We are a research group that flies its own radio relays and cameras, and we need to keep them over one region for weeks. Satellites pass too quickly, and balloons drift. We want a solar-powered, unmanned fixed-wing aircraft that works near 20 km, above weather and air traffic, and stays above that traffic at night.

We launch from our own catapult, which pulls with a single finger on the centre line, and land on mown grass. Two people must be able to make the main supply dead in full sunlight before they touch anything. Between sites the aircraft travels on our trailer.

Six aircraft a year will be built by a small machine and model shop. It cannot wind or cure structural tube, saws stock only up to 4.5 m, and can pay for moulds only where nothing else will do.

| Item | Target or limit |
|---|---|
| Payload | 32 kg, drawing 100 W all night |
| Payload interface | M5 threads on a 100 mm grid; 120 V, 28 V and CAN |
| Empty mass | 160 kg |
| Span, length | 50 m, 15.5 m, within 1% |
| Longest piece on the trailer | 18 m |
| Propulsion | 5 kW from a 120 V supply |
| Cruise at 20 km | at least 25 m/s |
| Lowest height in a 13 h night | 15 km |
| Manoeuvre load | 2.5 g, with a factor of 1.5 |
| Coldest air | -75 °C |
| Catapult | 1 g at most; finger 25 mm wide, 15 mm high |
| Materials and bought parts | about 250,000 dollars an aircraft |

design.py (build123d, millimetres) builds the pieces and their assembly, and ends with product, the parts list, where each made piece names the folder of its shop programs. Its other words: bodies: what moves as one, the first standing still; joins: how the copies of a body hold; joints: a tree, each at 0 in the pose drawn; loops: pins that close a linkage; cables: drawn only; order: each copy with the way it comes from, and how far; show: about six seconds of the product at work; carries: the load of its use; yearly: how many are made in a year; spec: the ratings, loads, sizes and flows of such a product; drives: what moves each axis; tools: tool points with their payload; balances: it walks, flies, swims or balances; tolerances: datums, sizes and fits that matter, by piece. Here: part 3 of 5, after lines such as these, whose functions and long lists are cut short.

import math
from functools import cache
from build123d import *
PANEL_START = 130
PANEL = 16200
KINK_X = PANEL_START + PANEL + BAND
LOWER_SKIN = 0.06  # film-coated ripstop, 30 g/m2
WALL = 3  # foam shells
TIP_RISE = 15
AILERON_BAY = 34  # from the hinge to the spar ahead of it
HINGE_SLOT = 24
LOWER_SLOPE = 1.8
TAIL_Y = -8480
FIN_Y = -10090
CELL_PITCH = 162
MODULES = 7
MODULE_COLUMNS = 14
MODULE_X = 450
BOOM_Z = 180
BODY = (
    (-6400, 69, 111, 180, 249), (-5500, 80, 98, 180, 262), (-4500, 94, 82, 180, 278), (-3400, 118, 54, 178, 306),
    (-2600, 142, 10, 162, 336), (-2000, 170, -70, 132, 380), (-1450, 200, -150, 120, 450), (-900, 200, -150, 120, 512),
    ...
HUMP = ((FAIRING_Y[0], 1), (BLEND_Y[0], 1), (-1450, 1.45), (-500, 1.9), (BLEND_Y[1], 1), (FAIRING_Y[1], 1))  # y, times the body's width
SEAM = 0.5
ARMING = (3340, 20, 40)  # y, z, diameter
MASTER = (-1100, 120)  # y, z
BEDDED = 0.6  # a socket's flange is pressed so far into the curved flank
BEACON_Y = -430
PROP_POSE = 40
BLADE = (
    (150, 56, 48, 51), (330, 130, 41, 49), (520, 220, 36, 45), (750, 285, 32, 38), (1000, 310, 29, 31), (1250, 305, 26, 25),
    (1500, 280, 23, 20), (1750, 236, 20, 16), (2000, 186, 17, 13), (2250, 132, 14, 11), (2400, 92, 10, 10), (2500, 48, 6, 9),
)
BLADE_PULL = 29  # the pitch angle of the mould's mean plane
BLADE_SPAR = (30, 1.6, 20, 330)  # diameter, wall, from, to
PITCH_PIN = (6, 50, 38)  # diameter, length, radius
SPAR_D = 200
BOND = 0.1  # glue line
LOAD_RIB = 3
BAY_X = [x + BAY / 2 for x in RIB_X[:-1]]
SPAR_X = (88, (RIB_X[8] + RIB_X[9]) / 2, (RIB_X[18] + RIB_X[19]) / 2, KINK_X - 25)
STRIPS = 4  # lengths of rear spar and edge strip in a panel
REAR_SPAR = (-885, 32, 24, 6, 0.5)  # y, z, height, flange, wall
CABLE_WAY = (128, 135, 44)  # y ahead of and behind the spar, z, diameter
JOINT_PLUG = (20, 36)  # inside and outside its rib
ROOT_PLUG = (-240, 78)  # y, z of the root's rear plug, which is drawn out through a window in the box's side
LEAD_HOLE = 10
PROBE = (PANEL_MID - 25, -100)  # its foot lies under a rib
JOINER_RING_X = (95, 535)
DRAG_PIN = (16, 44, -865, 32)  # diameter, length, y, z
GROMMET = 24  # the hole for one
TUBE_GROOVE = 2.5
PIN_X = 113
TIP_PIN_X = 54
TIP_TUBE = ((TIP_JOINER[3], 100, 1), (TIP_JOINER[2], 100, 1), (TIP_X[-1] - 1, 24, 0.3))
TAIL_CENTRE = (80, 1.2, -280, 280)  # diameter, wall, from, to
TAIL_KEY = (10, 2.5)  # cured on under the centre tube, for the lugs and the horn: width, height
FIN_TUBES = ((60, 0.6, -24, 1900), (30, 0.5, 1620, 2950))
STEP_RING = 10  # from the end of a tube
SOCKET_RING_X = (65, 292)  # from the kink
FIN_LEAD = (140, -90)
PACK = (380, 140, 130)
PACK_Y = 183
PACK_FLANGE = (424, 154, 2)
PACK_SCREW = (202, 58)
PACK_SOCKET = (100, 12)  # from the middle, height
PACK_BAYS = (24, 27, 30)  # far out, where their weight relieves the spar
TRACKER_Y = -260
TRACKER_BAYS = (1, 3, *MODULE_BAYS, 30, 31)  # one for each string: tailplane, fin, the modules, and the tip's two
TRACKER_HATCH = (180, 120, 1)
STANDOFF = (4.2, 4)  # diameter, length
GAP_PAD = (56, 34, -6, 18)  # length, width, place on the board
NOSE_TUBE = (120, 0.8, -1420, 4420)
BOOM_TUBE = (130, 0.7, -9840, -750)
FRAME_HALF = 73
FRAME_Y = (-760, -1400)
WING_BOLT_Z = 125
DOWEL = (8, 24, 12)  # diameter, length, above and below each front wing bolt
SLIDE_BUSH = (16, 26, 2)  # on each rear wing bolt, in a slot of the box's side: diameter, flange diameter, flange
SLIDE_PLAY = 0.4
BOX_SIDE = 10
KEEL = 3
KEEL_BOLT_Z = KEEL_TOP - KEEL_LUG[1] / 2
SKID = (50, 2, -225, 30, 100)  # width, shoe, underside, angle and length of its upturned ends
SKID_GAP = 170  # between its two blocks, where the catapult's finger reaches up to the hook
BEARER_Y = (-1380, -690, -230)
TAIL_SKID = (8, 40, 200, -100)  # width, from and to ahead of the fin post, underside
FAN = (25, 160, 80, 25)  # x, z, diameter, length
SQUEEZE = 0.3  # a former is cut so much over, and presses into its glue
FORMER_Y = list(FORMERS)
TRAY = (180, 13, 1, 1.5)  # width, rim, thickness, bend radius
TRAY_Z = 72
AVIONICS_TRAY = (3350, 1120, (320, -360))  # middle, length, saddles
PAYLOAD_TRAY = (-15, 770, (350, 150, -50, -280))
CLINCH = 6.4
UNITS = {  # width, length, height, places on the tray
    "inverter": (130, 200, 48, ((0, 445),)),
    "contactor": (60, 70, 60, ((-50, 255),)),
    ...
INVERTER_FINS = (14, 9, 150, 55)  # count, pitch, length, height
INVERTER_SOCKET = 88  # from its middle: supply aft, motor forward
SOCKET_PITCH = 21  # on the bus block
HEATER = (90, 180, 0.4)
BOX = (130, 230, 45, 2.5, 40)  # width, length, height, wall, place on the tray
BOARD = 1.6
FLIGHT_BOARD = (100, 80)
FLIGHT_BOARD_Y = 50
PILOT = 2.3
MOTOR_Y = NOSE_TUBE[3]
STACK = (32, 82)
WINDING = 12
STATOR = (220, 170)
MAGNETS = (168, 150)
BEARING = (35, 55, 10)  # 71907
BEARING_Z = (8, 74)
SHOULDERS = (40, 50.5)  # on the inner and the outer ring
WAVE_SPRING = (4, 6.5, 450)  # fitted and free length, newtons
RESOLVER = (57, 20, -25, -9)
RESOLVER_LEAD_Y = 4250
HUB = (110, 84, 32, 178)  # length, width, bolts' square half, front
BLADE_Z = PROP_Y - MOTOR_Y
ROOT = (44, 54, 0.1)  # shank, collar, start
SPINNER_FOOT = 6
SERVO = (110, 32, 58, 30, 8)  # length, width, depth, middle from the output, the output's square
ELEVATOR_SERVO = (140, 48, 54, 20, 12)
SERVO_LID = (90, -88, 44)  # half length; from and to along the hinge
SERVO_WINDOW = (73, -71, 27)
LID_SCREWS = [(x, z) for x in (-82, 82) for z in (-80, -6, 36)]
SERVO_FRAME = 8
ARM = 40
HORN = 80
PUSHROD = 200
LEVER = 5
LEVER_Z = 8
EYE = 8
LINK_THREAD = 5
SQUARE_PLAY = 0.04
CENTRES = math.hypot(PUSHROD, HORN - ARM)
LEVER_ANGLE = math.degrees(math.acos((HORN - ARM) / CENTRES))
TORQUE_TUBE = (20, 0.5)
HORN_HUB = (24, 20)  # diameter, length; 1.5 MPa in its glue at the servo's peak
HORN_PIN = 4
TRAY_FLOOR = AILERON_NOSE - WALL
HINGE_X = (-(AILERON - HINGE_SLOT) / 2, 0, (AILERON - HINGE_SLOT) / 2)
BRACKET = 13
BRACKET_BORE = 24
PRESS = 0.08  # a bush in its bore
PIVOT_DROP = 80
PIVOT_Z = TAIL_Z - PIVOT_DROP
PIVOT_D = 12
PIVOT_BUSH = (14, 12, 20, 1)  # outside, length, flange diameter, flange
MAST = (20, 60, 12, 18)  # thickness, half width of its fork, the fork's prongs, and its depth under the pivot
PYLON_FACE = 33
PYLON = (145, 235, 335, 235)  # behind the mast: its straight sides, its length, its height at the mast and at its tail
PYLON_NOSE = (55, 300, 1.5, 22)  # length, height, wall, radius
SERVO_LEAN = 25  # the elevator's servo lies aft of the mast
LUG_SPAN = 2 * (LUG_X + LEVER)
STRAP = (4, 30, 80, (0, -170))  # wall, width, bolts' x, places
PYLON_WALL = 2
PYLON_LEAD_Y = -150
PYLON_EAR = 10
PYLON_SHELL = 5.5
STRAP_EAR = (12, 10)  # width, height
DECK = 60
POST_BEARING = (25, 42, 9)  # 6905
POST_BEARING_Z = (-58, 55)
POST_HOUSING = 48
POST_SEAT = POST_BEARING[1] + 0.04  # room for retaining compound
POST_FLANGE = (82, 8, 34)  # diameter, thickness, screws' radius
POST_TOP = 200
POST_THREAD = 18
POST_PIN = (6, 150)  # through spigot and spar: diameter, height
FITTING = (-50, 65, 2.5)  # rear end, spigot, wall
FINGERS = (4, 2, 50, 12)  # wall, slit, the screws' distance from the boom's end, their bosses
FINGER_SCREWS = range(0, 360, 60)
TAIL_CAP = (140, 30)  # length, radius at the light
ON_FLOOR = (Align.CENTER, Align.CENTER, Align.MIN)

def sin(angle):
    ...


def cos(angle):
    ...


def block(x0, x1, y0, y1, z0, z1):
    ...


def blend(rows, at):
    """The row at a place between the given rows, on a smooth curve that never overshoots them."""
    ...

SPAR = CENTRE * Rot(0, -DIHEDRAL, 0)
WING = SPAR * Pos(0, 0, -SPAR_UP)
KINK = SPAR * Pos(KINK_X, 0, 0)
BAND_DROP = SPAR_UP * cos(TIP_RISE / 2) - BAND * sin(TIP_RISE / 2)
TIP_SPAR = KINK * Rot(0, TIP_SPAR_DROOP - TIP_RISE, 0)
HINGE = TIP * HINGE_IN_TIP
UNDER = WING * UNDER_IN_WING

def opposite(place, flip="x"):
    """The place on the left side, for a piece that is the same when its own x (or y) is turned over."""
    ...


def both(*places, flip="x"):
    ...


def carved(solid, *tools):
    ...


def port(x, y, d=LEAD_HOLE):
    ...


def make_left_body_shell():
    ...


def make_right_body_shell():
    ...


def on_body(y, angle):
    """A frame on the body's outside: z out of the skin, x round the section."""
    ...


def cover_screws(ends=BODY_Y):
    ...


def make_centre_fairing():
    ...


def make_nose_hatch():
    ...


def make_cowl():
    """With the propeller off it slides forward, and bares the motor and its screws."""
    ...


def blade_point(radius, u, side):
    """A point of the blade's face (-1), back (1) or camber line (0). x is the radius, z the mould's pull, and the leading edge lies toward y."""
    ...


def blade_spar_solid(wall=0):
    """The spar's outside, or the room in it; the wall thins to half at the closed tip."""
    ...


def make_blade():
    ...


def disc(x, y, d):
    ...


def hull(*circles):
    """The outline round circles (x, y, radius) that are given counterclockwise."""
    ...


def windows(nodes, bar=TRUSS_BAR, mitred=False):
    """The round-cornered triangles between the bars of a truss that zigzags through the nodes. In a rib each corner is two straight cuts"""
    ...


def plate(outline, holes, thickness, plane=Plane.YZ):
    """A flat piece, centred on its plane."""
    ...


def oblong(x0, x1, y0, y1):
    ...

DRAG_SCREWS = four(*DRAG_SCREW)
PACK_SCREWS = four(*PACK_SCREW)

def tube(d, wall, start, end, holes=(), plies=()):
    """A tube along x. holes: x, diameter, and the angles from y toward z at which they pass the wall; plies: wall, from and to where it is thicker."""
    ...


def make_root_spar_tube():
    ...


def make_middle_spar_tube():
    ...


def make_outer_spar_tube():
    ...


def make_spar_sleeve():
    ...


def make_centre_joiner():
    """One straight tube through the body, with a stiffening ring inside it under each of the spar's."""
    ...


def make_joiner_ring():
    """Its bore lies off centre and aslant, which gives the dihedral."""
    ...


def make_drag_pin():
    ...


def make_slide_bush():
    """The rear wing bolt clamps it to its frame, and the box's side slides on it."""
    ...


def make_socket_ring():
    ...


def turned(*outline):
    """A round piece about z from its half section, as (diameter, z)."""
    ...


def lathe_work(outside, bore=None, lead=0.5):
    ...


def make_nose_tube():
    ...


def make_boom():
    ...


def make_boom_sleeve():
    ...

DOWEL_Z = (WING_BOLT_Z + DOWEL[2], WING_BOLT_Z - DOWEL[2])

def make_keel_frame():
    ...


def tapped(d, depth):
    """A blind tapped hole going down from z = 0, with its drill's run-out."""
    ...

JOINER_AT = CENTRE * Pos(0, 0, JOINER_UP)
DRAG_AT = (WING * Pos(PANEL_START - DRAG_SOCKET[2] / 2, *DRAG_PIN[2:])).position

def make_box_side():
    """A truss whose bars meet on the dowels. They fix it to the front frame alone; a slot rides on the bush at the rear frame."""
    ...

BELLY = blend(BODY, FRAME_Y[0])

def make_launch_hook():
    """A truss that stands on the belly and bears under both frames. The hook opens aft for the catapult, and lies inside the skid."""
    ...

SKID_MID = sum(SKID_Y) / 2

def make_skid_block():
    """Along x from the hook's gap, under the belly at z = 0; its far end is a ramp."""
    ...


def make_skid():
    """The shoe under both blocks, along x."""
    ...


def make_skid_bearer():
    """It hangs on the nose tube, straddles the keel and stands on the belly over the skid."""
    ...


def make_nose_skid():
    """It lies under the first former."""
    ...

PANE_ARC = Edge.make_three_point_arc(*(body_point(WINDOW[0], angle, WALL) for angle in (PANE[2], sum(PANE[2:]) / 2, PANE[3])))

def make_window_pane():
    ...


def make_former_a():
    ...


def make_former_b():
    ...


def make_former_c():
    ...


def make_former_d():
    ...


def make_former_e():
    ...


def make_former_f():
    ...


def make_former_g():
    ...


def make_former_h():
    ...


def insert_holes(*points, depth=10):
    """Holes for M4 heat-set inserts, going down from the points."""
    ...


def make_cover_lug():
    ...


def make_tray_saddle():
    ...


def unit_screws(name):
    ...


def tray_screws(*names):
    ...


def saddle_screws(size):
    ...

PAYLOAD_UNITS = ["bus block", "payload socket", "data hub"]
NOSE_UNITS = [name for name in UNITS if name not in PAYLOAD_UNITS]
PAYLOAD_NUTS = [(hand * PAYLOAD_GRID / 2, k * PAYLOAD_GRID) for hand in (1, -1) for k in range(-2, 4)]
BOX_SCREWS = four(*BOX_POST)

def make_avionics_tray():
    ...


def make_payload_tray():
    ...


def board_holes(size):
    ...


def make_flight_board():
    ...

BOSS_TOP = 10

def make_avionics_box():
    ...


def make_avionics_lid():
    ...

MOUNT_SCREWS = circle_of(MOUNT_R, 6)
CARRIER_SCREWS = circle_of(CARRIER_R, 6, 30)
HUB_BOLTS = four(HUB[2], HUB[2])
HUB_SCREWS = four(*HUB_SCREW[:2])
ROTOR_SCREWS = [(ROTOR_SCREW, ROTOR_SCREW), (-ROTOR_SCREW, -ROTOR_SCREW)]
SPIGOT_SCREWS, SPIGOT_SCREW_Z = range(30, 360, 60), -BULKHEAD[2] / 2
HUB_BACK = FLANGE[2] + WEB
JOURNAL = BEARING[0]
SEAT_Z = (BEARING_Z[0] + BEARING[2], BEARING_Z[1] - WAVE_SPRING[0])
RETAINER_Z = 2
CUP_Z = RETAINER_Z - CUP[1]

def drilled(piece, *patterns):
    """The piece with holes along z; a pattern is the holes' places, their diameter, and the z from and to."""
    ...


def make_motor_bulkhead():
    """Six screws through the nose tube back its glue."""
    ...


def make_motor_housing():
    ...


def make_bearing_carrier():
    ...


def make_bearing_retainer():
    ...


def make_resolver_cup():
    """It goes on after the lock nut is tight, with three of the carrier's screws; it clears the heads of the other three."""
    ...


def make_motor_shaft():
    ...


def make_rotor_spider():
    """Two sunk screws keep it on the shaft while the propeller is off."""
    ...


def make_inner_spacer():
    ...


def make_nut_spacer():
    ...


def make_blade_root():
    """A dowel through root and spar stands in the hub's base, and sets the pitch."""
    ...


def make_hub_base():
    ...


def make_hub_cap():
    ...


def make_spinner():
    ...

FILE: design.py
# At -75 C bush and bracket shrink 0.21 on the carbon tube, and the press takes 0.04: 0.1 of play is left.
HINGE_BUSH_STEPS = [(28, -8.9, -BRACKET / 2), (BRACKET_BORE + PRESS, -BRACKET / 2, 6.9)], [(TORQUE_TUBE[0] + 0.35, -8.9, 6.9)]


def make_hinge_bush():
    return lathe_work(*HINGE_BUSH_STEPS, lead=0.3)


def make_thrust_collar():
    return sleeve(TORQUE_TUBE[0] + 2 * BOND, 28, -HINGE_SLOT / 2, -9)


def make_hinge_bracket():
    with BuildPart() as bracket:
        with BuildSketch(Plane.YZ):
            Circle(17)
            Rectangle(AILERON_BAY, 34, align=(Align.MIN, Align.CENTER))
            Circle(BRACKET_BORE / 2, mode=Mode.SUBTRACT)
        extrude(amount=BRACKET / 2, both=True)
        add(block(-11, 11, AILERON_BAY - 4, AILERON_BAY, -25, 25))
        chamfer(bracket.edges().filter_by(GeomType.CIRCLE).filter_by(lambda e: abs(e.radius - BRACKET_BORE / 2) < 0.01), 0.5)
    return bracket.part


def servo_screws(size):
    return [(i * (size[0] / 2 + 6), j * (size[1] / 2 - 7)) for i in (-1, 1) for j in (-1, 1)]


def servo_bay(size=SERVO):
    """The servo's pocket and the holes for its inserts, under its mounting face and about its middle."""
    length, width, depth, _, _ = size
    return [block(-length / 2 - SEAM, length / 2 + SEAM, -width / 2 - SEAM, width / 2 + SEAM, -depth - SEAM, 1), *insert_holes(*((x, y, 0) for x, y in servo_screws(size)))]


def make_servo_tray():
    """The servo's bracket stands on a lid that lies flush in the lower skin, with a slot for the arm."""
    half, start, end = SERVO_LID
    with BuildPart() as piece:
        add(block(-70, 70, -21, TRAY_FLOOR, -11, 0))
        with BuildSketch(Plane.YZ):
            Polygon((-21, -11), (TRAY_FLOOR, -11), (TRAY_FLOOR, -68), align=None)
        extrude(amount=70, both=True)
        add([block(-67, 67, -22, TRAY_FLOOR, -71, -11), *servo_bay()], mode=Mode.SUBTRACT)
        with BuildSketch(Plane.XZ.offset(-TRAY_FLOOR)):
            add(oblong(-half, half, start, end))
            add([oblong(-SERVO_WINDOW[0], SERVO_WINDOW[0], 4, SERVO_WINDOW[2]), *(disc(*p, 3.4) for p in LID_SCREWS)], mode=Mode.SUBTRACT)
        extrude(amount=-WALL)
    return piece.part


def make_servo_frame():
    half, start, end = SERVO_LID
    holes = [oblong(-SERVO_WINDOW[0], *SERVO_WINDOW), *(disc(*p, PILOT) for p in LID_SCREWS)]
    return plate(oblong(-half, half, start, end), holes, SERVO_FRAME, Plane.XZ)


def lever(outline, holes):
    with BuildPart() as piece:
        with BuildSketch():
            add(outline)
            add(holes, mode=Mode.SUBTRACT)
        extrude(amount=LEVER)
    return piece.part


def arm_outline(square):
    return hull((0, 0, 0.75 * square + 5), (ARM, 0, 7))


def servo_arm(square):
    half = (square + SQUARE_PLAY) / 2
    return lever(arm_outline(square), [oblong(-half, half, -half, half), disc(ARM, 0, LINK_THREAD)])


def make_servo_arm():
    return servo_arm(SERVO[4])


def make_elevator_servo_arm():
    return servo_arm(ELEVATOR_SERVO[4])


HORN_OUTLINE = ((0, 0, 17), (HORN, 0, 7))
HORN_PIN_Z = LEVER + HORN_HUB[1] / 2


def make_aileron_horn():
    """Its hub is bonded and pinned to the torque tube."""
    with BuildPart() as horn:
        add(lever(hull(*HORN_OUTLINE), [disc(HORN, 0, LINK_THREAD)]))
        Cylinder(HORN_HUB[0] / 2, LEVER + HORN_HUB[1], align=ON_FLOOR)
        Hole(TORQUE_TUBE[0] / 2 + BOND)
        with Locations(Plane((0, 0, HORN_PIN_Z), z_dir=(0, 1, 0))):
            Hole(HORN_PIN / 2)
    return horn.part


POST_SCREWS = [(POST_FLANGE[2], 0), (-POST_FLANGE[2], 0)]


def make_rudder_horn():
    return lever(hull((-POST_FLANGE[2], 0, 7), (0, 0, 21), (HORN, 0, 7), (0, 0, 21)), [disc(0, 0, 28.2), disc(HORN, 0, LINK_THREAD), *(disc(*p, 4.5) for p in POST_SCREWS)])


ELEVATOR_PIN = (HORN * cos(LEVER_ANGLE + SERVO_LEAN), -HORN * sin(LEVER_ANGLE + SERVO_LEAN))


def tail_lug(horn):
    """x points down from the pivot and y forward. It is bonded and keyed to the spar."""
    radius, (width, height) = TAIL_CENTRE[0] / 2, TAIL_KEY
    rims = [(-PIVOT_DROP, 0, radius + 6), *[(*ELEVATOR_PIN, 7)] * horn, (0, 0, 14)]
    keyway = oblong(-PIVOT_DROP, radius + height + BOND - PIVOT_DROP, -width / 2 - BOND, width / 2 + BOND)
    holes = [disc(-PIVOT_DROP, 0, 2 * (radius + BOND)), keyway, disc(0, 0, PIVOT_D)]
    return lever(hull(*rims), holes + [disc(*ELEVATOR_PIN, LINK_THREAD), disc(-20, -32, 30)] * horn)


def make_tailplane_lug():
    return tail_lug(False)


def make_elevator_horn():
    return tail_lug(True)


PIVOT_PIN_STEPS = [(8, -LUG_SPAN - 14, -LUG_SPAN - 2), (6.2, -LUG_SPAN - 2, -LUG_SPAN), (PIVOT_D - 0.03, -LUG_SPAN, 0), (18, 0, 4)]


def make_pivot_pin():
    return lathe_work(PIVOT_PIN_STEPS)


def linkage(origin, to_servo, axis):
    """A linkage's frame: its origin on the hinge, x toward the servo and z along the hinge."""
    return Location(Plane(origin, to_servo, axis))


def servo_seat(frame, size=SERVO):
    """The middle of a servo's mounting face in its linkage's frame."""
    return frame * SERVO_AT * Pos(size[3], 0, 0)


SERVO_AT = Pos(CENTRES, 0, 0) * Rot(0, 0, 180)
MAST_TOP = PIVOT_Z - BOOM_Z
ON_PYLON = linkage((PYLON_FACE, 0, MAST_TOP), (0, -sin(SERVO_LEAN), -cos(SERVO_LEAN)), (1, 0, 0))
ON_FITTING = linkage((0, 0, DECK), (0, 1, 0), (0, 0, 1))
ON_HINGE = linkage((HINGE_SLOT / 2 - LEVER - LEVER_Z, 0, 0), (0, cos(LOWER_SLOPE), -sin(LOWER_SLOPE)), (1, 0, 0))


def boom_room(gap=0):
    return Solid.make_cylinder(BOOM_TUBE[0] / 2 + gap, 600, Plane.XZ.offset(-300))


def make_mast():
    """A truss that stands on the boom and ends in a fork for the pivot's bushes, 108 apart. A gust on one side, 400 Nm, gives it 60 MPa."""
    (thickness, fork, prong, depth), bolt = MAST, STRAP[2]
    floor, top = MAST_TOP - depth, MAST_TOP + 11
    side = [(PYLON_FACE, 0), (PYLON_FACE, floor - 42), (fork, floor - 14), (fork, top), (fork - prong, top), (fork - prong, floor)]
    nodes = [((-1) ** k * (PYLON_FACE - 3), 78 + 42 * k) for k in range(7)]
    with BuildPart() as mast:
        with BuildSketch(Plane.XZ):
            Circle(BOOM_TUBE[0] / 2 + PYLON_SHELL)
            Rectangle(2 * bolt + 18, 2 * PYLON_EAR)
            Polygon(*side, *((-x, z) for x, z in side[::-1]), align=None)
            split(bisect_by=Plane.XZ, keep=Keep.BOTTOM)
            add([disc(0, 0, BOOM_TUBE[0] + 2 * BOND), *windows([(-nodes[0][0], nodes[0][1]), *nodes, (-nodes[-1][0], nodes[-1][1])], 6)], mode=Mode.SUBTRACT)
        extrude(amount=thickness / 2, both=True)
        with Locations((bolt, 0, 0), (-bolt, 0, 0)):
            Hole(2.75)
        with Locations(Plane((0, 0, MAST_TOP), z_dir=(1, 0, 0))):
            Hole(PIVOT_BUSH[0] / 2)
    return mast.part


def pylon_body(wall):
    """The fairing behind the mast, or the room in it, which is open to the mast and the boom."""
    straight, length, fore, aft = PYLON
    half, front, tail = PYLON_FACE - wall, wall - MAST[0] / 2, 1.5 + 2.5 * wall - length
    with BuildPart() as body:
        with BuildSketch(Plane.XY.offset(20 - wall)):
            with BuildLine():
                Polyline((-half, -straight), (-half, front), (half, front), (half, -straight))
                for hand in (1, -1):
                    TangentArc((hand * half, -straight), (hand * 1.5, tail), tangent=(0, -1))
                Line((1.5, tail), (-1.5, tail))
            make_face()
        extrude(amount=fore)
        split(bisect_by=Plane((0, -MAST[0] / 2, fore - 1.1 * wall), z_dir=(0, fore - aft, MAST[0] / 2 - length)))
    return body.part


def make_pylon():
    """It fairs the mast, and holds the elevator's servo in a frame with a web across to the far wall at each end."""
    (_, width, bolt, (_, ear)), bay = STRAP, servo_seat(ON_PYLON, ELEVATOR_SERVO)
    long, wide = ELEVATOR_SERVO[0] / 2 + 15, ELEVATOR_SERVO[1] / 2 + 6
    with BuildPart() as pylon:
        with BuildSketch(Plane.XZ.offset(MAST[0] / 2)):
            Circle(BOOM_TUBE[0] / 2 + PYLON_WALL + BOND)
        extrude(amount=width / 2 - ear - MAST[0] / 2)
        with Locations((0, ear, 0)):
            Box(2 * bolt + 18, width, 2 * PYLON_EAR)
            Cylinder(BOOM_TUBE[0] / 2 + PYLON_SHELL, width, rotation=(90, 0, 0))
        split(bisect_by=Plane.XY)
        add(carved(pylon_body(0), pylon_body(PYLON_WALL)))
        webs = [block(x, x + PYLON_WALL, -wide, wide, PYLON_WALL / 2 - 2 * PYLON_FACE, 0) for x in (-long, long - PYLON_WALL)]
        add([piece.moved(bay) for piece in (block(-long, long, -wide, wide, -12, 0), *webs)])
        add([boom_room(BOND), *(tool.moved(bay) for tool in servo_bay(ELEVATOR_SERVO)), port(0, PYLON_LEAD_Y, GROMMET + 8)], mode=Mode.SUBTRACT)
        with Locations((bolt, ear, 0), (-bolt, ear, 0)):
            Hole(2.75)
    return pylon.part


def pylon_nose_plan(depth=0):
    """A round nose, and an arc from it to each side of the mast."""
    length, radius = PYLON_NOSE[0], PYLON_NOSE[3]
    flank = ((length - radius) ** 2 + PYLON_FACE**2 - radius**2) / (2 * (PYLON_FACE - radius))
    turn = math.degrees(math.asin((length - radius) / (flank - radius)))
    with BuildSketch(Plane((0, MAST[0] / 2, 0))) as plan:
        with BuildLine():
            side = CenterArc((PYLON_FACE - flank, 0), flank - depth, 0, turn)
            CenterArc((0, length - radius), radius - depth, turn, 90 - turn)
            Polyline(side @ 0, (0, 0), (0, length - depth))
        make_face()
        mirror(about=Plane.YZ)
    return plan.sketch


def make_pylon_nose():
    _, height, wall, _ = PYLON_NOSE
    with BuildPart() as room:
        extrude(pylon_nose_plan(wall), height - wall, dir=(0, 0, 1))
        add(boom_room(BOND + wall), mode=Mode.SUBTRACT)
    with BuildPart() as nose:
        extrude(pylon_nose_plan(), height, dir=(0, 0, 1))
        add([room.part, boom_room(BOND)], mode=Mode.SUBTRACT)
    return nose.part


def make_boom_strap():
    wall, _, bolt, _ = STRAP
    with BuildPart() as strap:
        with BuildSketch(Plane.XZ):
            Circle(BOOM_TUBE[0] / 2 + wall)
            Rectangle(2 * bolt + 18, 2 * STRAP_EAR[1])
            Circle(BOOM_TUBE[0] / 2 + BOND, mode=Mode.SUBTRACT)
            split(bisect_by=Plane.XZ, keep=Keep.BOTTOM)
        extrude(amount=STRAP_EAR[0] / 2, both=True)
        with Locations((bolt, 0, 0), (-bolt, 0, 0)):
            Hole(2.5)
    return strap.part


FINGER_SEATS = [Pos(0, BOOM_TUBE[2] - FIN_Y + FINGERS[2], 0) * Rot(0, 90 - angle, 0) * Pos(0, 0, BOOM_TUBE[0] / 2) for angle in FINGER_SCREWS]
FINGER_INSERT = BOOM_TUBE[1] + 2 * BOND  # under the boom's outside


def make_tail_fitting():
    (rear, spigot, wall), (finger, slit, _, boss) = FITTING, FINGERS
    radius, front = BOOM_TUBE[0] / 2, BOOM_TUBE[2] - FIN_Y
    inside = radius - BOOM_TUBE[1] - BOND
    with BuildPart() as fitting:
        with BuildSketch():
            Polygon((radius - wall, rear), (radius, rear), (radius, front), (inside, front), (inside, front + spigot - 1), (inside - 1, front + spigot), (inside - finger, front + spigot), (inside - finger, front - 8), (radius - wall, front - 12), align=None)
        revolve(axis=Axis.Y)
        with Locations(*(seat * Pos(0, 0, -FINGER_INSERT - 10) for seat in FINGER_SEATS)):
            Cylinder(boss / 2, 9, align=ON_FLOOR)
            Cylinder(3, 12, align=ON_FLOOR, mode=Mode.SUBTRACT)
        with BuildSketch(*(Plane(Rot(0, 60 - angle, 0) * Pos(0, front + spigot + 2, radius)) for angle in FINGER_SCREWS)):
            SlotOverall(2 * spigot, slit, rotation=90)
        extrude(amount=-2 * finger, mode=Mode.SUBTRACT)
        add([block(-30, 30, rear + 22, front - 4, DECK - 11, DECK) & boom_room(), Solid.make_cylinder(POST_HOUSING / 2 + 4, 2 * radius, Plane.XY.offset(-radius)) & boom_room()])
        add(block(-40, 40, rear + 22, front - 4, DECK, radius + 1), mode=Mode.SUBTRACT)
        width, aft, fore, low = TAIL_SKID
        with BuildSketch(Plane.YZ):
            Polygon((aft, 1.5 - radius), (aft + 10, low), (aft + 50, low), (fore, 1.5 - radius), align=None)
        extrude(amount=width / 2, both=True)
        Hole(POST_HOUSING / 2 + BOND)
        add([tool.moved(servo_seat(ON_FITTING)) for tool in servo_bay()], mode=Mode.SUBTRACT)
    return fitting.part


def make_tail_cap():
    """Its origin lies on the fitting's rear end."""
    (length, end), wall, radius = TAIL_CAP, 2, BOOM_TUBE[0] / 2
    spigot = radius - FITTING[2] - BOND
    with BuildPart() as cap:
        with BuildSketch():
            with BuildLine():
                flank = ThreePointArc((radius, 0), (radius - 9, -length / 2), (end, -length))
                inside = [flank @ (k / 6) - Vector(wall, 0) for k in range(1, 6)]
                Polyline((radius, 0), (spigot, 0), (spigot, 14), (spigot - 1, 15), (spigot - wall, 15), (spigot - wall, -6), (radius - wall - 1, -9), *inside)
                Polyline(inside[-1], (end - wall, wall - length), (5, wall - length), (5, -length), (end, -length))
            make_face()
        revolve(axis=Axis.Y)
        with Locations((0, FIN_LEAD[1] - FITTING[0], 0)):
            Cylinder(LEAD_HOLE, radius + 1, align=ON_FLOOR, mode=Mode.SUBTRACT)
    return cap.part


POST_BEARING_TOP = POST_BEARING_Z[1] + POST_BEARING[2]
POST_SPACER = (28, 1.4, POST_BEARING_Z[0] + POST_BEARING[2], POST_BEARING_Z[1])
POST_FLANGE_Z = DECK + LEVER_Z + LEVER
POST_HOUSING_STEPS = (
    [(POST_HOUSING, POST_BEARING_Z[0], DECK), (POST_HOUSING + 6, DECK, POST_BEARING_TOP)],
    [(POST_SEAT, POST_BEARING_Z[0], POST_BEARING_Z[0] + POST_BEARING[2]), (38, POST_BEARING_Z[0] + POST_BEARING[2], POST_BEARING_Z[1]), (POST_SEAT, POST_BEARING_Z[1], POST_BEARING_TOP)],
)
POST_STEPS = (
    [(POST_BEARING[0], POST_BEARING_Z[0] + 0.2, POST_BEARING_TOP), (28, POST_BEARING_TOP, POST_FLANGE_Z), (POST_FLANGE[0], POST_FLANGE_Z, POST_FLANGE_Z + POST_FLANGE[1]),
     (FIN_TUBES[0][0] - 2 * FIN_TUBES[0][1] - BOND, POST_FLANGE_Z + POST_FLANGE[1], POST_TOP)],
    [(0, POST_BEARING_Z[0] + 0.2, 88), (54, 88, POST_TOP)],
)


def make_post_housing():
    return lathe_work(*POST_HOUSING_STEPS)


def make_post_spacer():
    return tube(*POST_SPACER)


def make_fin_post():
    with BuildPart() as post:
        add(drilled(lathe_work(*POST_STEPS), (POST_SCREWS, 4, POST_FLANGE_Z, POST_FLANGE_Z + POST_FLANGE[1])))
        add(tapped(8, POST_THREAD).moved(Pos(0, 0, POST_STEPS[0][0][1]) * Rot(180, 0, 0)), mode=Mode.SUBTRACT)
        with Locations(Plane((0, 0, POST_PIN[1]), z_dir=(0, 1, 0))):
            Hole(POST_PIN[0] / 2)
    return post.part


# ---------------------------------------------------------------- bought units


def make_blade_spar():
    return carved(blade_spar_solid(), blade_spar_solid(BLADE_SPAR[1]), port(PITCH_PIN[2], 0, PITCH_PIN[0]))


def make_stator():
    (outside, bore), (z0, z1) = STATOR, STACK
    head = [(bore + 4, z0), (bore + 8, z0 - WINDING), (outside - 14, z0 - WINDING), (outside - 8, z0)]
    return turned((bore, z0), *head, (outside - 1, z0), (outside - BOND, z0 + 0.5), (outside - BOND, z1), *((d, z0 + z1 - z) for d, z in head[::-1]), (bore, z1))


def sleeve(bore, outside, z0, z1, edge=0):
    if edge:
        return lathe_work([(outside, z0, z1)], [(bore, z0, z1)], edge)
    return turned((bore, z0), (outside, z0), (outside, z1), (bore, z1))


def make_magnet_ring():
    return sleeve(MAGNETS[1], MAGNETS[0], *STACK, 0.3)


def make_motor_bearing_inner_ring():
    return sleeve(BEARING[0], 42, 0, BEARING[2], 0.3)


def make_motor_bearing_outer_ring():
    return sleeve(42.2, BEARING[1], 0, BEARING[2], 0.3)


def make_wave_spring():
    """At its fitted length."""
    return sleeve(SHOULDERS[1], BEARING[1] - 0.2, 0, WAVE_SPRING[0])


def make_post_bearing_inner_ring():
    return sleeve(POST_BEARING[0], 33.3, 0, POST_BEARING[2], 0.3)


def make_post_bearing_outer_ring():
    return sleeve(33.7, POST_BEARING[1], 0, POST_BEARING[2], 0.3)


def make_lock_nut():
    with BuildPart() as nut:
        add(sleeve(JOURNAL, 52, -8, 1))
        with PolarLocations(26, 4):
            Box(4, 5, 20, mode=Mode.SUBTRACT)
    return nut.part


def make_resolver_stator():
    return sleeve(36.6, RESOLVER[0] - 0.05, *RESOLVER[2:], 0.3)


def make_resolver_rotor():
    return sleeve(RESOLVER[1], 36, *RESOLVER[2:], 0.3)


def servo_case(size):
    length, width, depth, middle, square = size
    shank = 1.5 * square + 0.1
    with BuildPart() as case:
        with BuildSketch(Plane.XY.offset(-depth)), Locations((middle, 0)):
            RectangleRounded(length, width, 4)
        extrude(amount=depth + 6)
        with BuildSketch(), Locations((middle, 0)):
            RectangleRounded(length + 24, width, 4)
            with Locations(*servo_screws(size)):
                Circle(2.25, mode=Mode.SUBTRACT)
        extrude(amount=4)
        add(turned((0, -10), (shank + 4.1, -10), (shank + 4.1, -5), (shank, -5), (shank, 6), (0, 6)), mode=Mode.SUBTRACT)
    return case.part


def servo_output(square):
    shank = 1.5 * square
    with BuildPart() as output:
        add(turned((0, -9.9), (shank + 4, -9.9), (shank + 4, -5.1), (shank, -5.1), (shank, LEVER_Z), (0, LEVER_Z)))
        with Locations((0, 0, LEVER_Z)):
            Box(square, square, LEVER - 0.2, align=ON_FLOOR)
        with Locations((0, 0, LEVER_Z + LEVER)):
            Hole(2, 12)
    return output.part


def make_servo_case():
    return servo_case(SERVO)


def make_servo_output():
    return servo_output(SERVO[4])


def make_elevator_servo_case():
    return servo_case(ELEVATOR_SERVO)


def make_elevator_servo_output():
    return servo_output(ELEVATOR_SERVO[4])


def make_pushrod():
    with BuildPart() as rod:
        with Locations((0, 0, 0), (PUSHROD, 0, 0)):
            Cylinder(8, EYE - 0.2)
        with Locations((PUSHROD / 2, 0, 0)):
            Cylinder(3.5, PUSHROD, rotation=(0, 90, 0))
        with Locations((0, 0, 0), (PUSHROD, 0, 0)):
            Hole(3.03)
    return rod.part


def make_pivot_bush():
    outside, length, rim, flange = PIVOT_BUSH
    return lathe_work([(outside + 0.04, flange - length, 0), (rim, 0, flange)], [(PIVOT_D + 0.03, flange - length, flange)], 0.3)


def make_battery_pack():
    """Its flange is the hatch. It is plugged in under the wing and then lifted in; each socket has power, CAN and the master loop."""
    with BuildPart() as pack:
        with BuildSketch():
            RectangleRounded(*PACK[:2], 6)
        extrude(amount=PACK[2])
        with BuildSketch():
            Rectangle(*PACK_FLANGE[:2])
            with Locations(*PACK_SCREWS):
                Circle(2.75, mode=Mode.SUBTRACT)
        extrude(amount=-PACK_FLANGE[2])
        add([keyed_socket(28, PACK_SOCKET[1]).moved(Pos(hand * PACK_SOCKET[0], 0, PACK[2])) for hand in (1, -1)])
    return pack.part


def keyed_socket(d, height):
    with BuildPart() as socket:
        Cylinder(d / 2, height, align=ON_FLOOR)
        with Locations((d / 2, 0, 0)):
            Box(3, 3, height, align=ON_FLOOR)
    return socket.part


def make_joint_plug():
    """A panel socket with its plug, which parts at the flange."""
    (inside, outside), d = JOINT_PLUG, CABLE_WAY[2]
    return turned((0, -inside), (d - 2, -inside), (d - 2 * BOND, 1 - inside), (d - 2 * BOND, 0), (d + 10, 0), (d + 10, 3), (d - 4, 3), (d - 4, outside), (0, outside))


def make_gap_pad():
    return block(-GAP_PAD[0] / 2, GAP_PAD[0] / 2, -GAP_PAD[1] / 2, GAP_PAD[1] / 2, TRACKER_HATCH[2], STANDOFF[1])


def make_avionics_heater():
    return block(-HEATER[0] / 2, HEATER[0] / 2, -HEATER[1] / 2, HEATER[1] / 2, -HEATER[2], 0)


def make_inverter_fan():
    d, half = FAN[2] - 2 * BOND, FAN[3] / 2
    with BuildPart() as fan:
        add(tube(d, 2, -half, half))
        Cylinder(15, 2 * half, rotation=(0, 90, 0))
        for k in range(7):
            add(block(-0.6, 0.6, -half, half, 10, d / 2 - 1.5).moved(Rot(360 * k / 7, 0, 0) * Rot(0, 0, 40)))
    return fan.part


def unit(name):
    """A cased unit with tapped holes in its base and keyed sockets on top."""
    width, length, height, _ = UNITS[name]
    with BuildPart() as case:
        with BuildSketch():
            RectangleRounded(width, length, 4)
        extrude(amount=height - 8)
        if name == "bus block":
            with Locations((0, 0, height - 8)), GridLocations(SOCKET_PITCH, SOCKET_PITCH, 7, 3):
                add(keyed_socket(SOCKET_PITCH - 5, 8))
        else:
            with Locations(*((0, y, height - 8) for y in ((INVERTER_SOCKET, -INVERTER_SOCKET) if name == "inverter" else (0,)))):
                Box(width - 16, 18, 8, align=ON_FLOOR)
        if name == "inverter":
            count, pitch, *fin = INVERTER_FINS
            with Locations((0, 0, height - 8)), GridLocations(pitch, 1, count, 1):
                Box(1, *fin, align=ON_FLOOR)
        with Locations(*unit_screws(name)):
            Cylinder(2, 10, align=ON_FLOOR, mode=Mode.SUBTRACT)
    return case.part


def make_inverter():
    return unit("inverter")


def make_contactor():
    return unit("contactor")


def make_converter():
    return unit("converter")


def make_radio():
    return unit("radio")


def make_transponder():
    return unit("transponder")


def make_receiver():
    return unit("receiver")


def make_bus_block():
    return unit("bus block")


def make_payload_socket():
    return unit("payload socket")


def make_data_hub():
    return unit("data hub")


def panel_socket():
    d = ARMING[2]
    return turned((0, -30), (d - 2, -30), (d + SQUEEZE, -28), (d + SQUEEZE, 0), (d + 8, 0), (d + 8, 3), (24, 3), (24, 12), (0, 12))


def make_arming_plug():
    return panel_socket()


def make_master_plug():
    return panel_socket()


def make_charging_socket():
    return panel_socket()


def lamp(d, height, saddle=0):
    """saddle: the radius to which its foot is hollowed."""
    with BuildPart() as piece:
        with Locations((0, 0, -8 * bool(saddle))):
            Cylinder(d / 2, height, align=ON_FLOOR)
        fillet(piece.edges().sort_by(Axis.Z)[-1], d * 0.45)
        if saddle:
            with Locations((0, 0, -saddle)):
                Cylinder(saddle, 2 * d, rotation=(90, 0, 0), mode=Mode.SUBTRACT)
    return piece.part


def make_beacon():
    half, _, widest, top = blend(BODY, BEACON_Y)
    return lamp(64, 78, (half * blend(HUMP, BEACON_Y)[0]) ** 2 / (top - widest))


def make_tail_light():
    return lamp(2 * TAIL_CAP[1], 45)


def grommet(groove):
    """Its inner lip is a cone, which is pushed through the hole."""
    bore, rim, half = GROMMET - 6, GROMMET + 4, groove / 2
    return turned((bore, -half - 3), (GROMMET - 2, -half - 3), (GROMMET + 1.6, -half), (GROMMET, -half), (GROMMET, half), (rim, half), (rim, half + 2), (bore, half + 2))


def make_tube_grommet():
    return grommet(TUBE_GROOVE)


def make_air_data_probe():
    with BuildPart() as probe:
        with BuildSketch():
            SlotOverall(220, 90, rotation=90)
        extrude(amount=1)
        with BuildSketch():
            SlotOverall(36, 12, rotation=90)
        extrude(amount=150)
        with Locations(Plane((0, 0, 143), z_dir=(0, 1, 0))):
            Cylinder(5, 260, align=ON_FLOOR)
    return probe.part


# ---------------------------------------------------------------- standard parts


def screw(d, length, head, height, key, crown=None):
    """Those under M4 are drawn without the chamfers at point and head"""
    point = [(d * 0.8, -length), (d, 0.12 * d - length)] if d >= 4 else [(d, -length)]
    rim = [(head, height * (0.2 if crown else 0.9)), (crown or head * 0.9, height)] if d >= 4 else [(head, height)]
    with BuildPart() as piece:
        add(turned((0, -length), *point, (d, 0), (head, 0), *rim, (0, height)))
        with BuildSketch(Plane.XY.offset(height)):
            RegularPolygon(key / 2, 6, major_radius=False)
        extrude(amount=-height * 0.55, mode=Mode.SUBTRACT)
    return piece.part


def cap_screw(d, length):
    head, key = {4: (7, 3), 5: (8.5, 4), 6: (10, 5), 8: (13, 6)}[d]
    return screw(d, length, head, d, key)


def button_screw(d, length):
    return screw(d, length, 1.9 * d, 0.55 * d, {3: 2, 4: 2.5, 5: 3}[d], d)


def locking_nut(d, flats, hexagon, height):
    with BuildPart() as nut:
        with BuildSketch():
            RegularPolygon(flats / 2, 6, major_radius=False)
        extrude(amount=hexagon)
        Cylinder(0.45 * flats, height, align=ON_FLOOR)
        Hole(d / 2)
    return nut.part


def make_pivot_nut():
    return locking_nut(8, 13, 6.8, 9.2)


def make_socket_nut():
    return locking_nut(4, 7, 3.2, 5)


def make_socket_screw():
    return cap_screw(4, 16)


def make_socket_washer():
    return sleeve(4.3, 9, 0, 0.8)


def make_finger_screw():
    return button_screw(5, 10)


def make_wing_bolt():
    return cap_screw(6, 25)


def make_horn_pin():
    return lathe_work([(HORN_PIN, 0, HORN_HUB[0])], lead=0.4)


def make_post_pin():
    return lathe_work([(POST_PIN[0], 0, FIN_TUBES[0][0])], lead=0.6)


def make_link_screw():
    """A shoulder screw; its shoulder stands on z = 0."""
    with BuildPart() as piece:
        add(turned((0, -LEVER), (LINK_THREAD, -LEVER), (LINK_THREAD, 0), (6, 0), (6, EYE), (10, EYE), (10, EYE + 4.5), (0, EYE + 4.5)))
        with BuildSketch(Plane.XY.offset(EYE + 4.5)):
            RegularPolygon(1.5, 6, major_radius=False)
        extrude(amount=-2, mode=Mode.SUBTRACT)
    return piece.part


def make_tapping_screw():
    return screw(2.9, 9.5, 5.6, 2.4, 2, 4)


def make_insert():
    return sleeve(4, 5, -8, 0)


def make_cover_screw():
    return button_screw(4, 12)


def make_tray_screw():
    return button_screw(4, 8)


def make_pack_screw():
    return button_screw(5, 16)


def make_pack_insert():
    return sleeve(5, 6, -10, 0)


def make_hatch_screw():
    return screw(2.9, 6.5, 5.5, 2.4, 2, 4)


def make_standoff():
    return sleeve(3, STANDOFF[0], 0, STANDOFF[1])


def make_tracker_screw():
    return button_screw(3, 5)


def make_payload_nut():
    return turned((5, -0.9), (CLINCH, -0.9), (CLINCH, 0), (8.7, 0), (8.7, 2), (5, 2))


def make_spigot_screw():
    return button_screw(4, 6)


def make_cup_screw():
    return cap_screw(5, 25)


def make_rotor_screw():
    with BuildPart() as piece:
        add(turned((0, -12), (4, -12), (5, -11.5), (5, -3.1), (11.2, 0), (0, 0)))
        with BuildSketch():
            RegularPolygon(1.5, 6, major_radius=False)
        extrude(amount=-2, mode=Mode.SUBTRACT)
    return piece.part


def make_dowel():
    return lathe_work([(DOWEL[0], 0, DOWEL[1])], lead=0.6)


def make_pitch_pin():
    return lathe_work([(PITCH_PIN[0], 0, PITCH_PIN[1])], lead=0.6)


def make_servo_screw():
    return cap_screw(4, 12)


def make_arm_screw():
    return cap_screw(4, 10)


def make_arm_washer():
    return sleeve(4.3, 20, 0, 1)


def make_mount_screw():
    return cap_screw(5, 14)


def make_carrier_screw():
    return cap_screw(5, 20)


def make_strap_washer():
    return sleeve(5.3, 10, 0, 1)


def make_spinner_screw():
    return cap_screw(6, 16)


def make_keel_bolt():
    return cap_screw(6, 14)


def make_joint_washer():
    return sleeve(6.4, 18, 0, 1.6)


def make_clamp_screw():
    return cap_screw(6, 50)


def make_spinner_washer():
    return sleeve(6.4, 12, 0, 1.6)


def make_hub_bolt():
    return cap_screw(8, 90)


def make_post_screw():
    return cap_screw(8, 16)


def make_post_washer():
    return sleeve(8.4, 28, 0, 3)


def make_pivot_washer():
    return sleeve(8.4, 16, 0, 1.6)


# ---------------------------------------------------------------- places. In every list the right side comes first.

HERE = Location()
OVER = Rot(180, 0, 0)
Z_RIGHT, Z_FORWARD, X_FORWARD, X_UP = Rot(0, 90, 0), Rot(-90, 0, 0), Rot(0, 0, 90), Rot(0, -90, 0)
Z_OUTWARD = Location(Plane.YZ)  # and y up
Z_INWARD = Z_OUTWARD * OVER  # and y down
WASHER = 1.6


def copies(piece, places):
    return [ALOFT * place * piece for place in places]


def along(frame, xs, flip="x"):
    """Places along a frame's x, on the right and the left."""
    return both(*(frame * Pos(x, 0, 0) for x in xs), flip=flip)


def spots(frames, points, z=0, turn=HERE):
    return [frame * Pos(x, y, z) * turn for frame in frames for x, y in points]


def moved(frames, *steps):
    return [frame * step for frame in frames for step in steps]


def overlap(tubes):
    """Where the rings stand between a tube and the thinner one in its end."""
    return tubes[1][2] + STEP_RING, tubes[0][3] - STEP_RING


def pin_ends(pins, length):
    return moved(pins, Pos(0, 0, length / 2), OVER * Pos(0, 0, length / 2))


# Wing
STRIP_X = [PANEL_START + (k + 0.5) * PANEL / STRIPS for k in range(STRIPS)]
REAR_SPAR_AT = WING * Pos(0, *REAR_SPAR[:2]) * Rot(90, 0, 0)
MODULE_MID = [MODULE_X + (k + 0.5) * MODULE_COLUMNS * CELL_PITCH for k in range(MODULES)]
PACKS = along(UNDER * Pos(0, PACK_Y, 0), [BAY_X[k] for k in PACK_BAYS])
PACK_BRACKET_X = [BAY_X[k] + hand * PACK_SCREW[0] for k in PACK_BAYS for hand in (-1, 1)]
PACK_BRACKETS = along(UNDER, PACK_BRACKET_X)

JOINT_PLUGS = both(
    *(WING * Pos(PANEL_START, *at) * Z_INWARD for at in (ROOT_PLUG, CABLE_WAY[:2])),
    WING * Pos(PANEL_START + PANEL, -CABLE_WAY[0], CABLE_WAY[1]) * Z_OUTWARD,
)
DRAG_SOCKETS = both(WING * Pos(PANEL_START, *DRAG_PIN[2:]) * Z_INWARD)
SOCKET_NUTS = spots(DRAG_SOCKETS, DRAG_SCREWS, -LOAD_RIB, OVER)
DRAG_PINS = both(Pos(FRAME_HALF + BOX_SIDE, DRAG_AT.Y, DRAG_AT.Z) * Z_RIGHT)
DRAG_PIN_ENDS = moved(DRAG_PINS, OVER * Pos(0, 0, BOX_SIDE))
TIP_PINS = both(TIP_SPAR * Pos(TIP_PIN_X, 0, 0) * Rot(90, 0, 0))
TIP_PIN_ENDS = pin_ends(TIP_PINS, TIP_TUBE[0][1])
PINS = both(*(SPAR * Pos(x, 0, 0) * Z_FORWARD for x in (PIN_X, KINK_X - TIP_PIN_X)))
PIN_ENDS = pin_ends(PINS, SPAR_D)
BANDS = both(KINK * Rot(0, -TIP_RISE / 2, 0) * Pos(0, 0, -BAND_DROP))
PROBES = both(UNDER * Pos(*PROBE, -LOWER_SKIN) * Rot(0, 180, 0))
TRACKERS = both(*(UNDER * Pos(BAY_X[k], TRACKER_Y, 0) * Rot(0, 0, 180) for k in TRACKER_BAYS), flip="y")
TRACKER_HATCHES = moved(TRACKERS, Pos(0, 0, -TRACKER_HATCH[2]))
TRACKER_BOARDS = moved(TRACKER_HATCHES, Pos(0, 0, STANDOFF[1]))
BRACKETS = along(HINGE, HINGE_X)
BUSHES = both(*(HINGE * Pos(x, 0, 0) * Z_RIGHT * (OVER if x < 0 else HERE) for x in HINGE_X))  # each flange faces the aileron
SERVO_TRAYS = both(servo_seat(HINGE * ON_HINGE))

# Body
ON_BOOM = Pos(0, 0, BOOM_Z)
DOWELS = both(*(Pos(FRAME_HALF + BOX_SIDE - DOWEL[1], FRAME_Y[0], z) * Z_RIGHT for z in DOWEL_Z))
SLIDE_BUSHES = both(Pos(FRAME_HALF, FRAME_Y[1], WING_BOLT_Z) * Z_RIGHT)
MASTER_PLUGS, NOSE_PLUGS = (both(Pos(blend(BODY, y)[0] - BEDDED, y, z) * Z_RIGHT) for y, z in (MASTER, ARMING[:2]))
PANES = both(Location(Plane(PANE_ARC.arc_center, (PANE_ARC @ 0) - (PANE_ARC @ 1), PANE_ARC.arc_center - PANE_ARC @ 0.5)))
TUBE_GROMMETS = [Pos(0, RESOLVER_LEAD_Y, (NOSE_TUBE[0] - TUBE_GROOVE) / 2), ON_BOOM * Pos(0, TAIL_Y + PYLON_LEAD_Y, (BOOM_TUBE[0] - TUBE_GROOVE) / 2)]
LUGS = moved(cover_screws(), Pos(0, 0, SQUEEZE - WALL))
NOSE_DECK, PAYLOAD_DECK = (Pos(0, size[0], TRAY_Z) for size in (AVIONICS_TRAY, PAYLOAD_TRAY))
SADDLE_SCREWS = spots([NOSE_DECK], saddle_screws(AVIONICS_TRAY)) + spots([PAYLOAD_DECK], saddle_screws(PAYLOAD_TRAY))
BOX_AT = NOSE_DECK * Pos(0, BOX[4], TRAY[2])
FLIGHT_BOARDS = [BOX_AT * Rot(0, 0, turn) * Pos(0, FLIGHT_BOARD_Y, BOSS_TOP) for turn in (0, 180)]


def on_tray(name):
    return spots([NOSE_DECK if name in NOSE_UNITS else PAYLOAD_DECK], UNITS[name][3], TRAY[2])


# Motor and propeller
MOTOR = Pos(0, MOTOR_Y, 0) * Z_FORWARD
SPIN = MOTOR * Rot(0, 0, PROP_POSE)
HUB_AT = SPIN * Pos(0, 0, BLADE_Z)
BLADES = moved([HUB_AT], HERE, Rot(0, 0, 180))
BLADE_TIP = [(BLADES[0] * Rot(BLADE_PULL, 0, 0) * Pos(blade_point(BLADE[-1][0], u, side))).position for u in (0, 1) for side in (1, -1)]
ALOFT = Pos(0, 0, -round(min(corner.Z for corner in BLADE_TIP), 1))  # the lower blade's tip is the lowest point
SPIGOT_HEADS = [Pos(0, MOTOR_Y + SPIGOT_SCREW_Z, 0) * Rot(0, 90 - angle, 0) * Pos(0, 0, NOSE_TUBE[0] / 2) for angle in SPIGOT_SCREWS]

# Tail
PYLON_AT = Pos(0, TAIL_Y, BOOM_Z)
PIVOT = Pos(0, TAIL_Y, PIVOT_Z) * Z_RIGHT
FITTING_AT = Pos(0, FIN_Y, BOOM_Z)
POST_AT = FITTING_AT * Rot(0, 0, 90 + LEVER_ANGLE)
POST_FOOT = FITTING_AT * Pos(0, 0, POST_BEARING_Z[0]) * OVER
FINGER_HEADS = moved([FITTING_AT], *FINGER_SEATS)
CAP_AT = FITTING_AT * Pos(0, FITTING[0], 0)
STRAP_BOLTS = spots([PYLON_AT], [(hand * STRAP[2], y) for y in STRAP[3] for hand in (1, -1)], PYLON_EAR)

# Linkages: each surface's frame and the side to which its levers point
LINKAGES = {
    "right aileron": (HINGE * ON_HINGE, -1),
    "left aileron": (opposite(HINGE * ON_HINGE, "y"), 1),
    "rudder": (FITTING_AT * ON_FITTING, 1),
    "elevator": (PYLON_AT * ON_PYLON, -1),
}
SERVO_SIZES = (SERVO, SERVO, SERVO, ELEVATOR_SERVO)
SERVOS = [frame * SERVO_AT for frame, _ in LINKAGES.values()]
SERVO_SCREWS = [place for (frame, _), size in zip(LINKAGES.values(), SERVO_SIZES) for place in spots([servo_seat(frame, size)], servo_screws(size))]
HORNS = [frame * Pos(0, 0, LEVER_Z) * Rot(0, 0, hand * LEVER_ANGLE) for frame, hand in LINKAGES.values()]
ARMS = [frame * Pos(CENTRES, 0, LEVER_Z) * Rot(0, 0, hand * LEVER_ANGLE) for frame, hand in LINKAGES.values()]
CROSS_PINS = moved(HORNS[:2], Pos(0, -HORN_HUB[0] / 2, HORN_PIN_Z) * Z_FORWARD)
POST_PIN_AT = POST_AT * Pos(0, -FIN_TUBES[0][0] / 2, POST_PIN[1]) * Z_FORWARD
HORN_PINS, ARM_PINS = moved(HORNS, Pos(HORN, 0, LEVER)), moved(ARMS, Pos(ARM, 0, LEVER))
PUSHRODS = [pin * Pos(0, 0, EYE / 2) * Rot(0, 0, -90 * hand) for pin, (_, hand) in zip(HORN_PINS, LINKAGES.values())]


if __name__ == "__main__":
    assembly = Compound(children=[
        *copies(make_nose_tube(), [X_FORWARD]),  # Nose tube
        *copies(make_boom(), [ON_BOOM * X_FORWARD]),  # Boom
        *copies(make_boom_sleeve(), [ON_BOOM * X_FORWARD]),  # Boom sleeve
        *copies(make_tube_grommet(), TUBE_GROMMETS),  # Tube grommet
        *copies(make_keel_frame(), [Pos(0, y, 0) * Rot(90, 0, 0) for y in FRAME_Y]),  # Keel frame
        *copies(make_launch_hook(), [HERE]),  # Launch hook
        *copies(make_keel_bolt(), [Pos(KEEL / 2, y, KEEL_BOLT_Z) * Z_RIGHT for y in FRAME_Y]),  # Keel bolt
        *copies(make_box_side(), along(HERE, [FRAME_HALF + BOX_SIDE / 2])),  # Box side
        *copies(make_wing_bolt(), both(Pos(FRAME_HALF + BOX_SIDE, FRAME_Y[0], WING_BOLT_Z) * Z_RIGHT)),  # Wing bolt
        *copies(make_slide_bush(), SLIDE_BUSHES),  # Slide bush
        *copies(make_wing_bolt(), moved(SLIDE_BUSHES, Pos(0, 0, BOX_SIDE + SLIDE_PLAY + SLIDE_BUSH[2]))),  # Slide bolt
        *copies(make_dowel(), DOWELS),  # Box dowel
        *copies(make_drag_pin(), DRAG_PINS),  # Drag pin
        *copies(make_joint_washer(), DRAG_PIN_ENDS),  # Drag pin washer
        *copies(make_keel_bolt(), moved(DRAG_PIN_ENDS, Pos(0, 0, WASHER))),  # Drag pin screw
        *copies(make_centre_joiner(), [JOINER_AT]),  # Centre joiner
        *copies(make_former_a(), [Pos(0, FORMER_Y[0], 0)]),  # Former A
        *copies(make_former_b(), [Pos(0, FORMER_Y[1], 0)]),  # Former B
        *copies(make_former_c(), [Pos(0, FORMER_Y[2], 0)]),  # Former C
        *copies(make_former_d(), [Pos(0, FORMER_Y[3], 0)]),  # Former D
        *copies(make_former_e(), [Pos(0, FORMER_Y[4], 0)]),  # Former E
        *copies(make_former_f(), [Pos(0, FORMER_Y[5], 0)]),  # Former F
        *copies(make_former_g(), [Pos(0, FORMER_Y[6], 0)]),  # Former G
        *copies(make_former_h(), [Pos(0, FORMER_Y[7], 0)]),  # Former H
        *copies(make_cover_lug(), LUGS),  # Cover lug
        *copies(make_insert(), LUGS),  # Cover insert
        *copies(make_cover_screw(), cover_screws()),  # Cover screw
        *copies(make_left_body_shell(), [HERE]),  # Left body shell
        *copies(make_right_body_shell(), [HERE]),  # Right body shell
        *copies(make_centre_fairing(), [HERE]),  # Centre fairing
        *copies(make_nose_hatch(), [HERE]),  # Nose hatch
        *copies(make_cowl(), [HERE]),  # Cowl
        *copies(make_skid(), [Pos(0, SKID_MID, SKID[2]) * X_FORWARD]),  # Skid
        *copies(make_skid_block(), [Pos(0, SKID_MID, BELLY[1]) * Rot(0, 0, turn) * Pos(SKID_GAP / 2, 0, 0) for turn in (90, -90)]),  # Skid block
        *copies(make_skid_bearer(), [Pos(0, y, 0) for y in BEARER_Y]),  # Skid bearer
        *copies(make_nose_skid(), [HERE]),  # Nose skid
        *copies(make_window_pane(), PANES),  # Window pane
        *copies(make_master_plug(), MASTER_PLUGS),  # Master plug
        *copies(make_arming_plug(), NOSE_PLUGS[:1]),  # Arming plug
        *copies(make_charging_socket(), NOSE_PLUGS[1:]),  # Charging socket
        *copies(make_beacon(), [on_body(BEACON_Y, 90)]),  # Beacon
        *copies(make_tray_saddle(), [Pos(0, size[0] + y, 0) for size in (AVIONICS_TRAY, PAYLOAD_TRAY) for y in size[2]]),  # Tray saddle
        *copies(make_insert(), SADDLE_SCREWS),  # Saddle insert
        *copies(make_tray_screw(), moved(SADDLE_SCREWS, Pos(0, 0, TRAY[2]))),  # Tray screw
        *copies(make_avionics_tray(), [NOSE_DECK]),  # Avionics tray
        *copies(make_payload_tray(), [PAYLOAD_DECK]),  # Payload tray
        *copies(make_payload_nut(), spots([PAYLOAD_DECK], PAYLOAD_NUTS, 0, OVER)),  # Payload nut
        *copies(make_inverter(), on_tray("inverter")),  # Inverter
        *copies(make_inverter_fan(), [Pos(FAN[0], FORMER_Y[0], FAN[1]) * X_FORWARD]),  # Inverter fan
        *copies(make_contactor(), on_tray("contactor")),  # Contactor
        *copies(make_converter(), on_tray("converter")),  # Converter
        *copies(make_radio(), on_tray("radio")),  # Radio
        *copies(make_transponder(), on_tray("transponder")),  # Transponder
        *copies(make_receiver(), on_tray("receiver")),  # Receiver
        *copies(make_bus_block(), on_tray("bus block")),  # Bus block
        *copies(make_payload_socket(), on_tray("payload socket")),  # Payload socket
        *copies(make_data_hub(), on_tray("data hub")),  # Data hub
        *copies(make_tray_screw(), spots([NOSE_DECK], tray_screws(*NOSE_UNITS), 0, OVER)),  # Unit screw
        *copies(make_tray_screw(), spots([PAYLOAD_DECK], tray_screws(*PAYLOAD_UNITS), 0, OVER)),  # Bus block screw
        *copies(make_avionics_box(), [BOX_AT]),  # Avionics box
        *copies(make_tapping_screw(), spots([BOX_AT], BOX_SCREWS, -TRAY[2], OVER)),  # Box screw
        *copies(make_flight_board(), FLIGHT_BOARDS),  # Flight board
        *copies(make_tapping_screw(), spots(FLIGHT_BOARDS, board_holes(FLIGHT_BOARD), BOARD)),  # Flight board screw
        *copies(make_avionics_lid(), [BOX_AT * Pos(0, 0, BOX[2])]),  # Avionics lid
        *copies(make_avionics_heater(), [BOX_AT * Pos(0, 0, BOX[2])]),  # Avionics heater
        *copies(make_tapping_screw(), spots([BOX_AT], BOX_SCREWS, BOX[2] + 2)),  # Lid screw
        *copies(make_motor_bulkhead(), [MOTOR]),  # Motor bulkhead
        *copies(make_spigot_screw(), SPIGOT_HEADS),  # Spigot screw
        *copies(make_mount_screw(), spots([MOTOR], MOUNT_SCREWS, 0, OVER)),  # Mount screw
        *copies(make_motor_housing(), [MOTOR]),  # Motor housing
        *copies(make_stator(), [MOTOR]),  # Stator
        *copies(make_bearing_carrier(), [MOTOR]),  # Bearing carrier
        *copies(make_bearing_retainer(), [MOTOR]),  # Bearing retainer
        *copies(make_carrier_screw(), spots([MOTOR], CARRIER_SCREWS[::2], RETAINER_Z, OVER)),  # Carrier screw
        *copies(make_resolver_cup(), [MOTOR]),  # Resolver cup
        *copies(make_cup_screw(), spots([MOTOR], CARRIER_SCREWS[1::2], CUP_Z, OVER)),  # Cup screw
        *copies(make_motor_bearing_outer_ring(), [MOTOR * Pos(0, 0, z) for z in BEARING_Z]),  # Motor bearing outer ring
        *copies(make_motor_bearing_inner_ring(), [SPIN * Pos(0, 0, z) for z in BEARING_Z]),  # Motor bearing inner ring
        *copies(make_wave_spring(), [MOTOR * Pos(0, 0, SEAT_Z[1])]),  # Wave spring
        *copies(make_inner_spacer(), [SPIN * Pos(0, 0, SEAT_Z[0])]),  # Inner spacer
        *copies(make_nut_spacer(), [SPIN]),  # Nut spacer
        *copies(make_lock_nut(), [SPIN]),  # Lock nut
        *copies(make_resolver_stator(), [MOTOR]),  # Resolver stator
        *copies(make_resolver_rotor(), [SPIN]),  # Resolver rotor
        *copies(make_motor_shaft(), [SPIN]),  # Motor shaft
        *copies(make_rotor_spider(), [SPIN]),  # Rotor spider
        *copies(make_rotor_screw(), spots([SPIN], ROTOR_SCREWS, HUB_BACK - 0.1)),  # Rotor screw
        *copies(make_magnet_ring(), [SPIN]),  # Magnet ring
        *copies(make_hub_base(), [HUB_AT]),  # Hub base
        *copies(make_hub_cap(), [HUB_AT * OVER]),  # Hub cap
        *copies(make_clamp_screw(), spots([SPIN], HUB_SCREWS, HUB[3])),  # Clamp screw
        *copies(make_hub_bolt(), spots([SPIN], HUB_BOLTS, HUB[3])),  # Hub bolt
        *copies(make_blade_root(), moved(BLADES, Z_RIGHT)),  # Blade root
        *copies(make_blade_spar(), BLADES),  # Blade spar
        *copies(make_pitch_pin(), moved(BLADES, Pos(PITCH_PIN[2], 0, ROOT[0] / 2 - 0.5 - PITCH_PIN[1]))),  # Pitch pin
        *copies(make_blade(), moved(BLADES, Rot(BLADE_PULL, 0, 0))),  # Blade
        *copies(make_spinner(), [SPIN]),  # Spinner
        *copies(make_spinner_washer(), [SPIN * Pos(0, 0, HUB[3] + SPINNER_FOOT)]),  # Spinner washer
        *copies(make_spinner_screw(), [SPIN * Pos(0, 0, HUB[3] + SPINNER_FOOT + WASHER)]),  # Spinner screw
        *copies(make_root_spar_tube(), both(SPAR, flip="y")),  # Root spar tube
        *copies(make_middle_spar_tube(), both(SPAR, flip="y")),  # Middle spar tube
        *copies(make_outer_spar_tube(), both(SPAR, flip="y")),  # Outer spar tube
        *copies(make_spar_sleeve(), along(SPAR, SPAR_X[1:3])),  # Spar sleeve
        *copies(make_joiner_ring(), both(*(SPAR * Pos(x, 0, 0) * turn for x, turn in zip(JOINER_RING_X, (Z_OUTWARD, Z_INWARD))))),  # Joiner ring
        *copies(make_socket_ring(), both(*(KINK * Pos(-x, 0, 0) * Z_OUTWARD for x in SOCKET_RING_X))),  # Socket ring
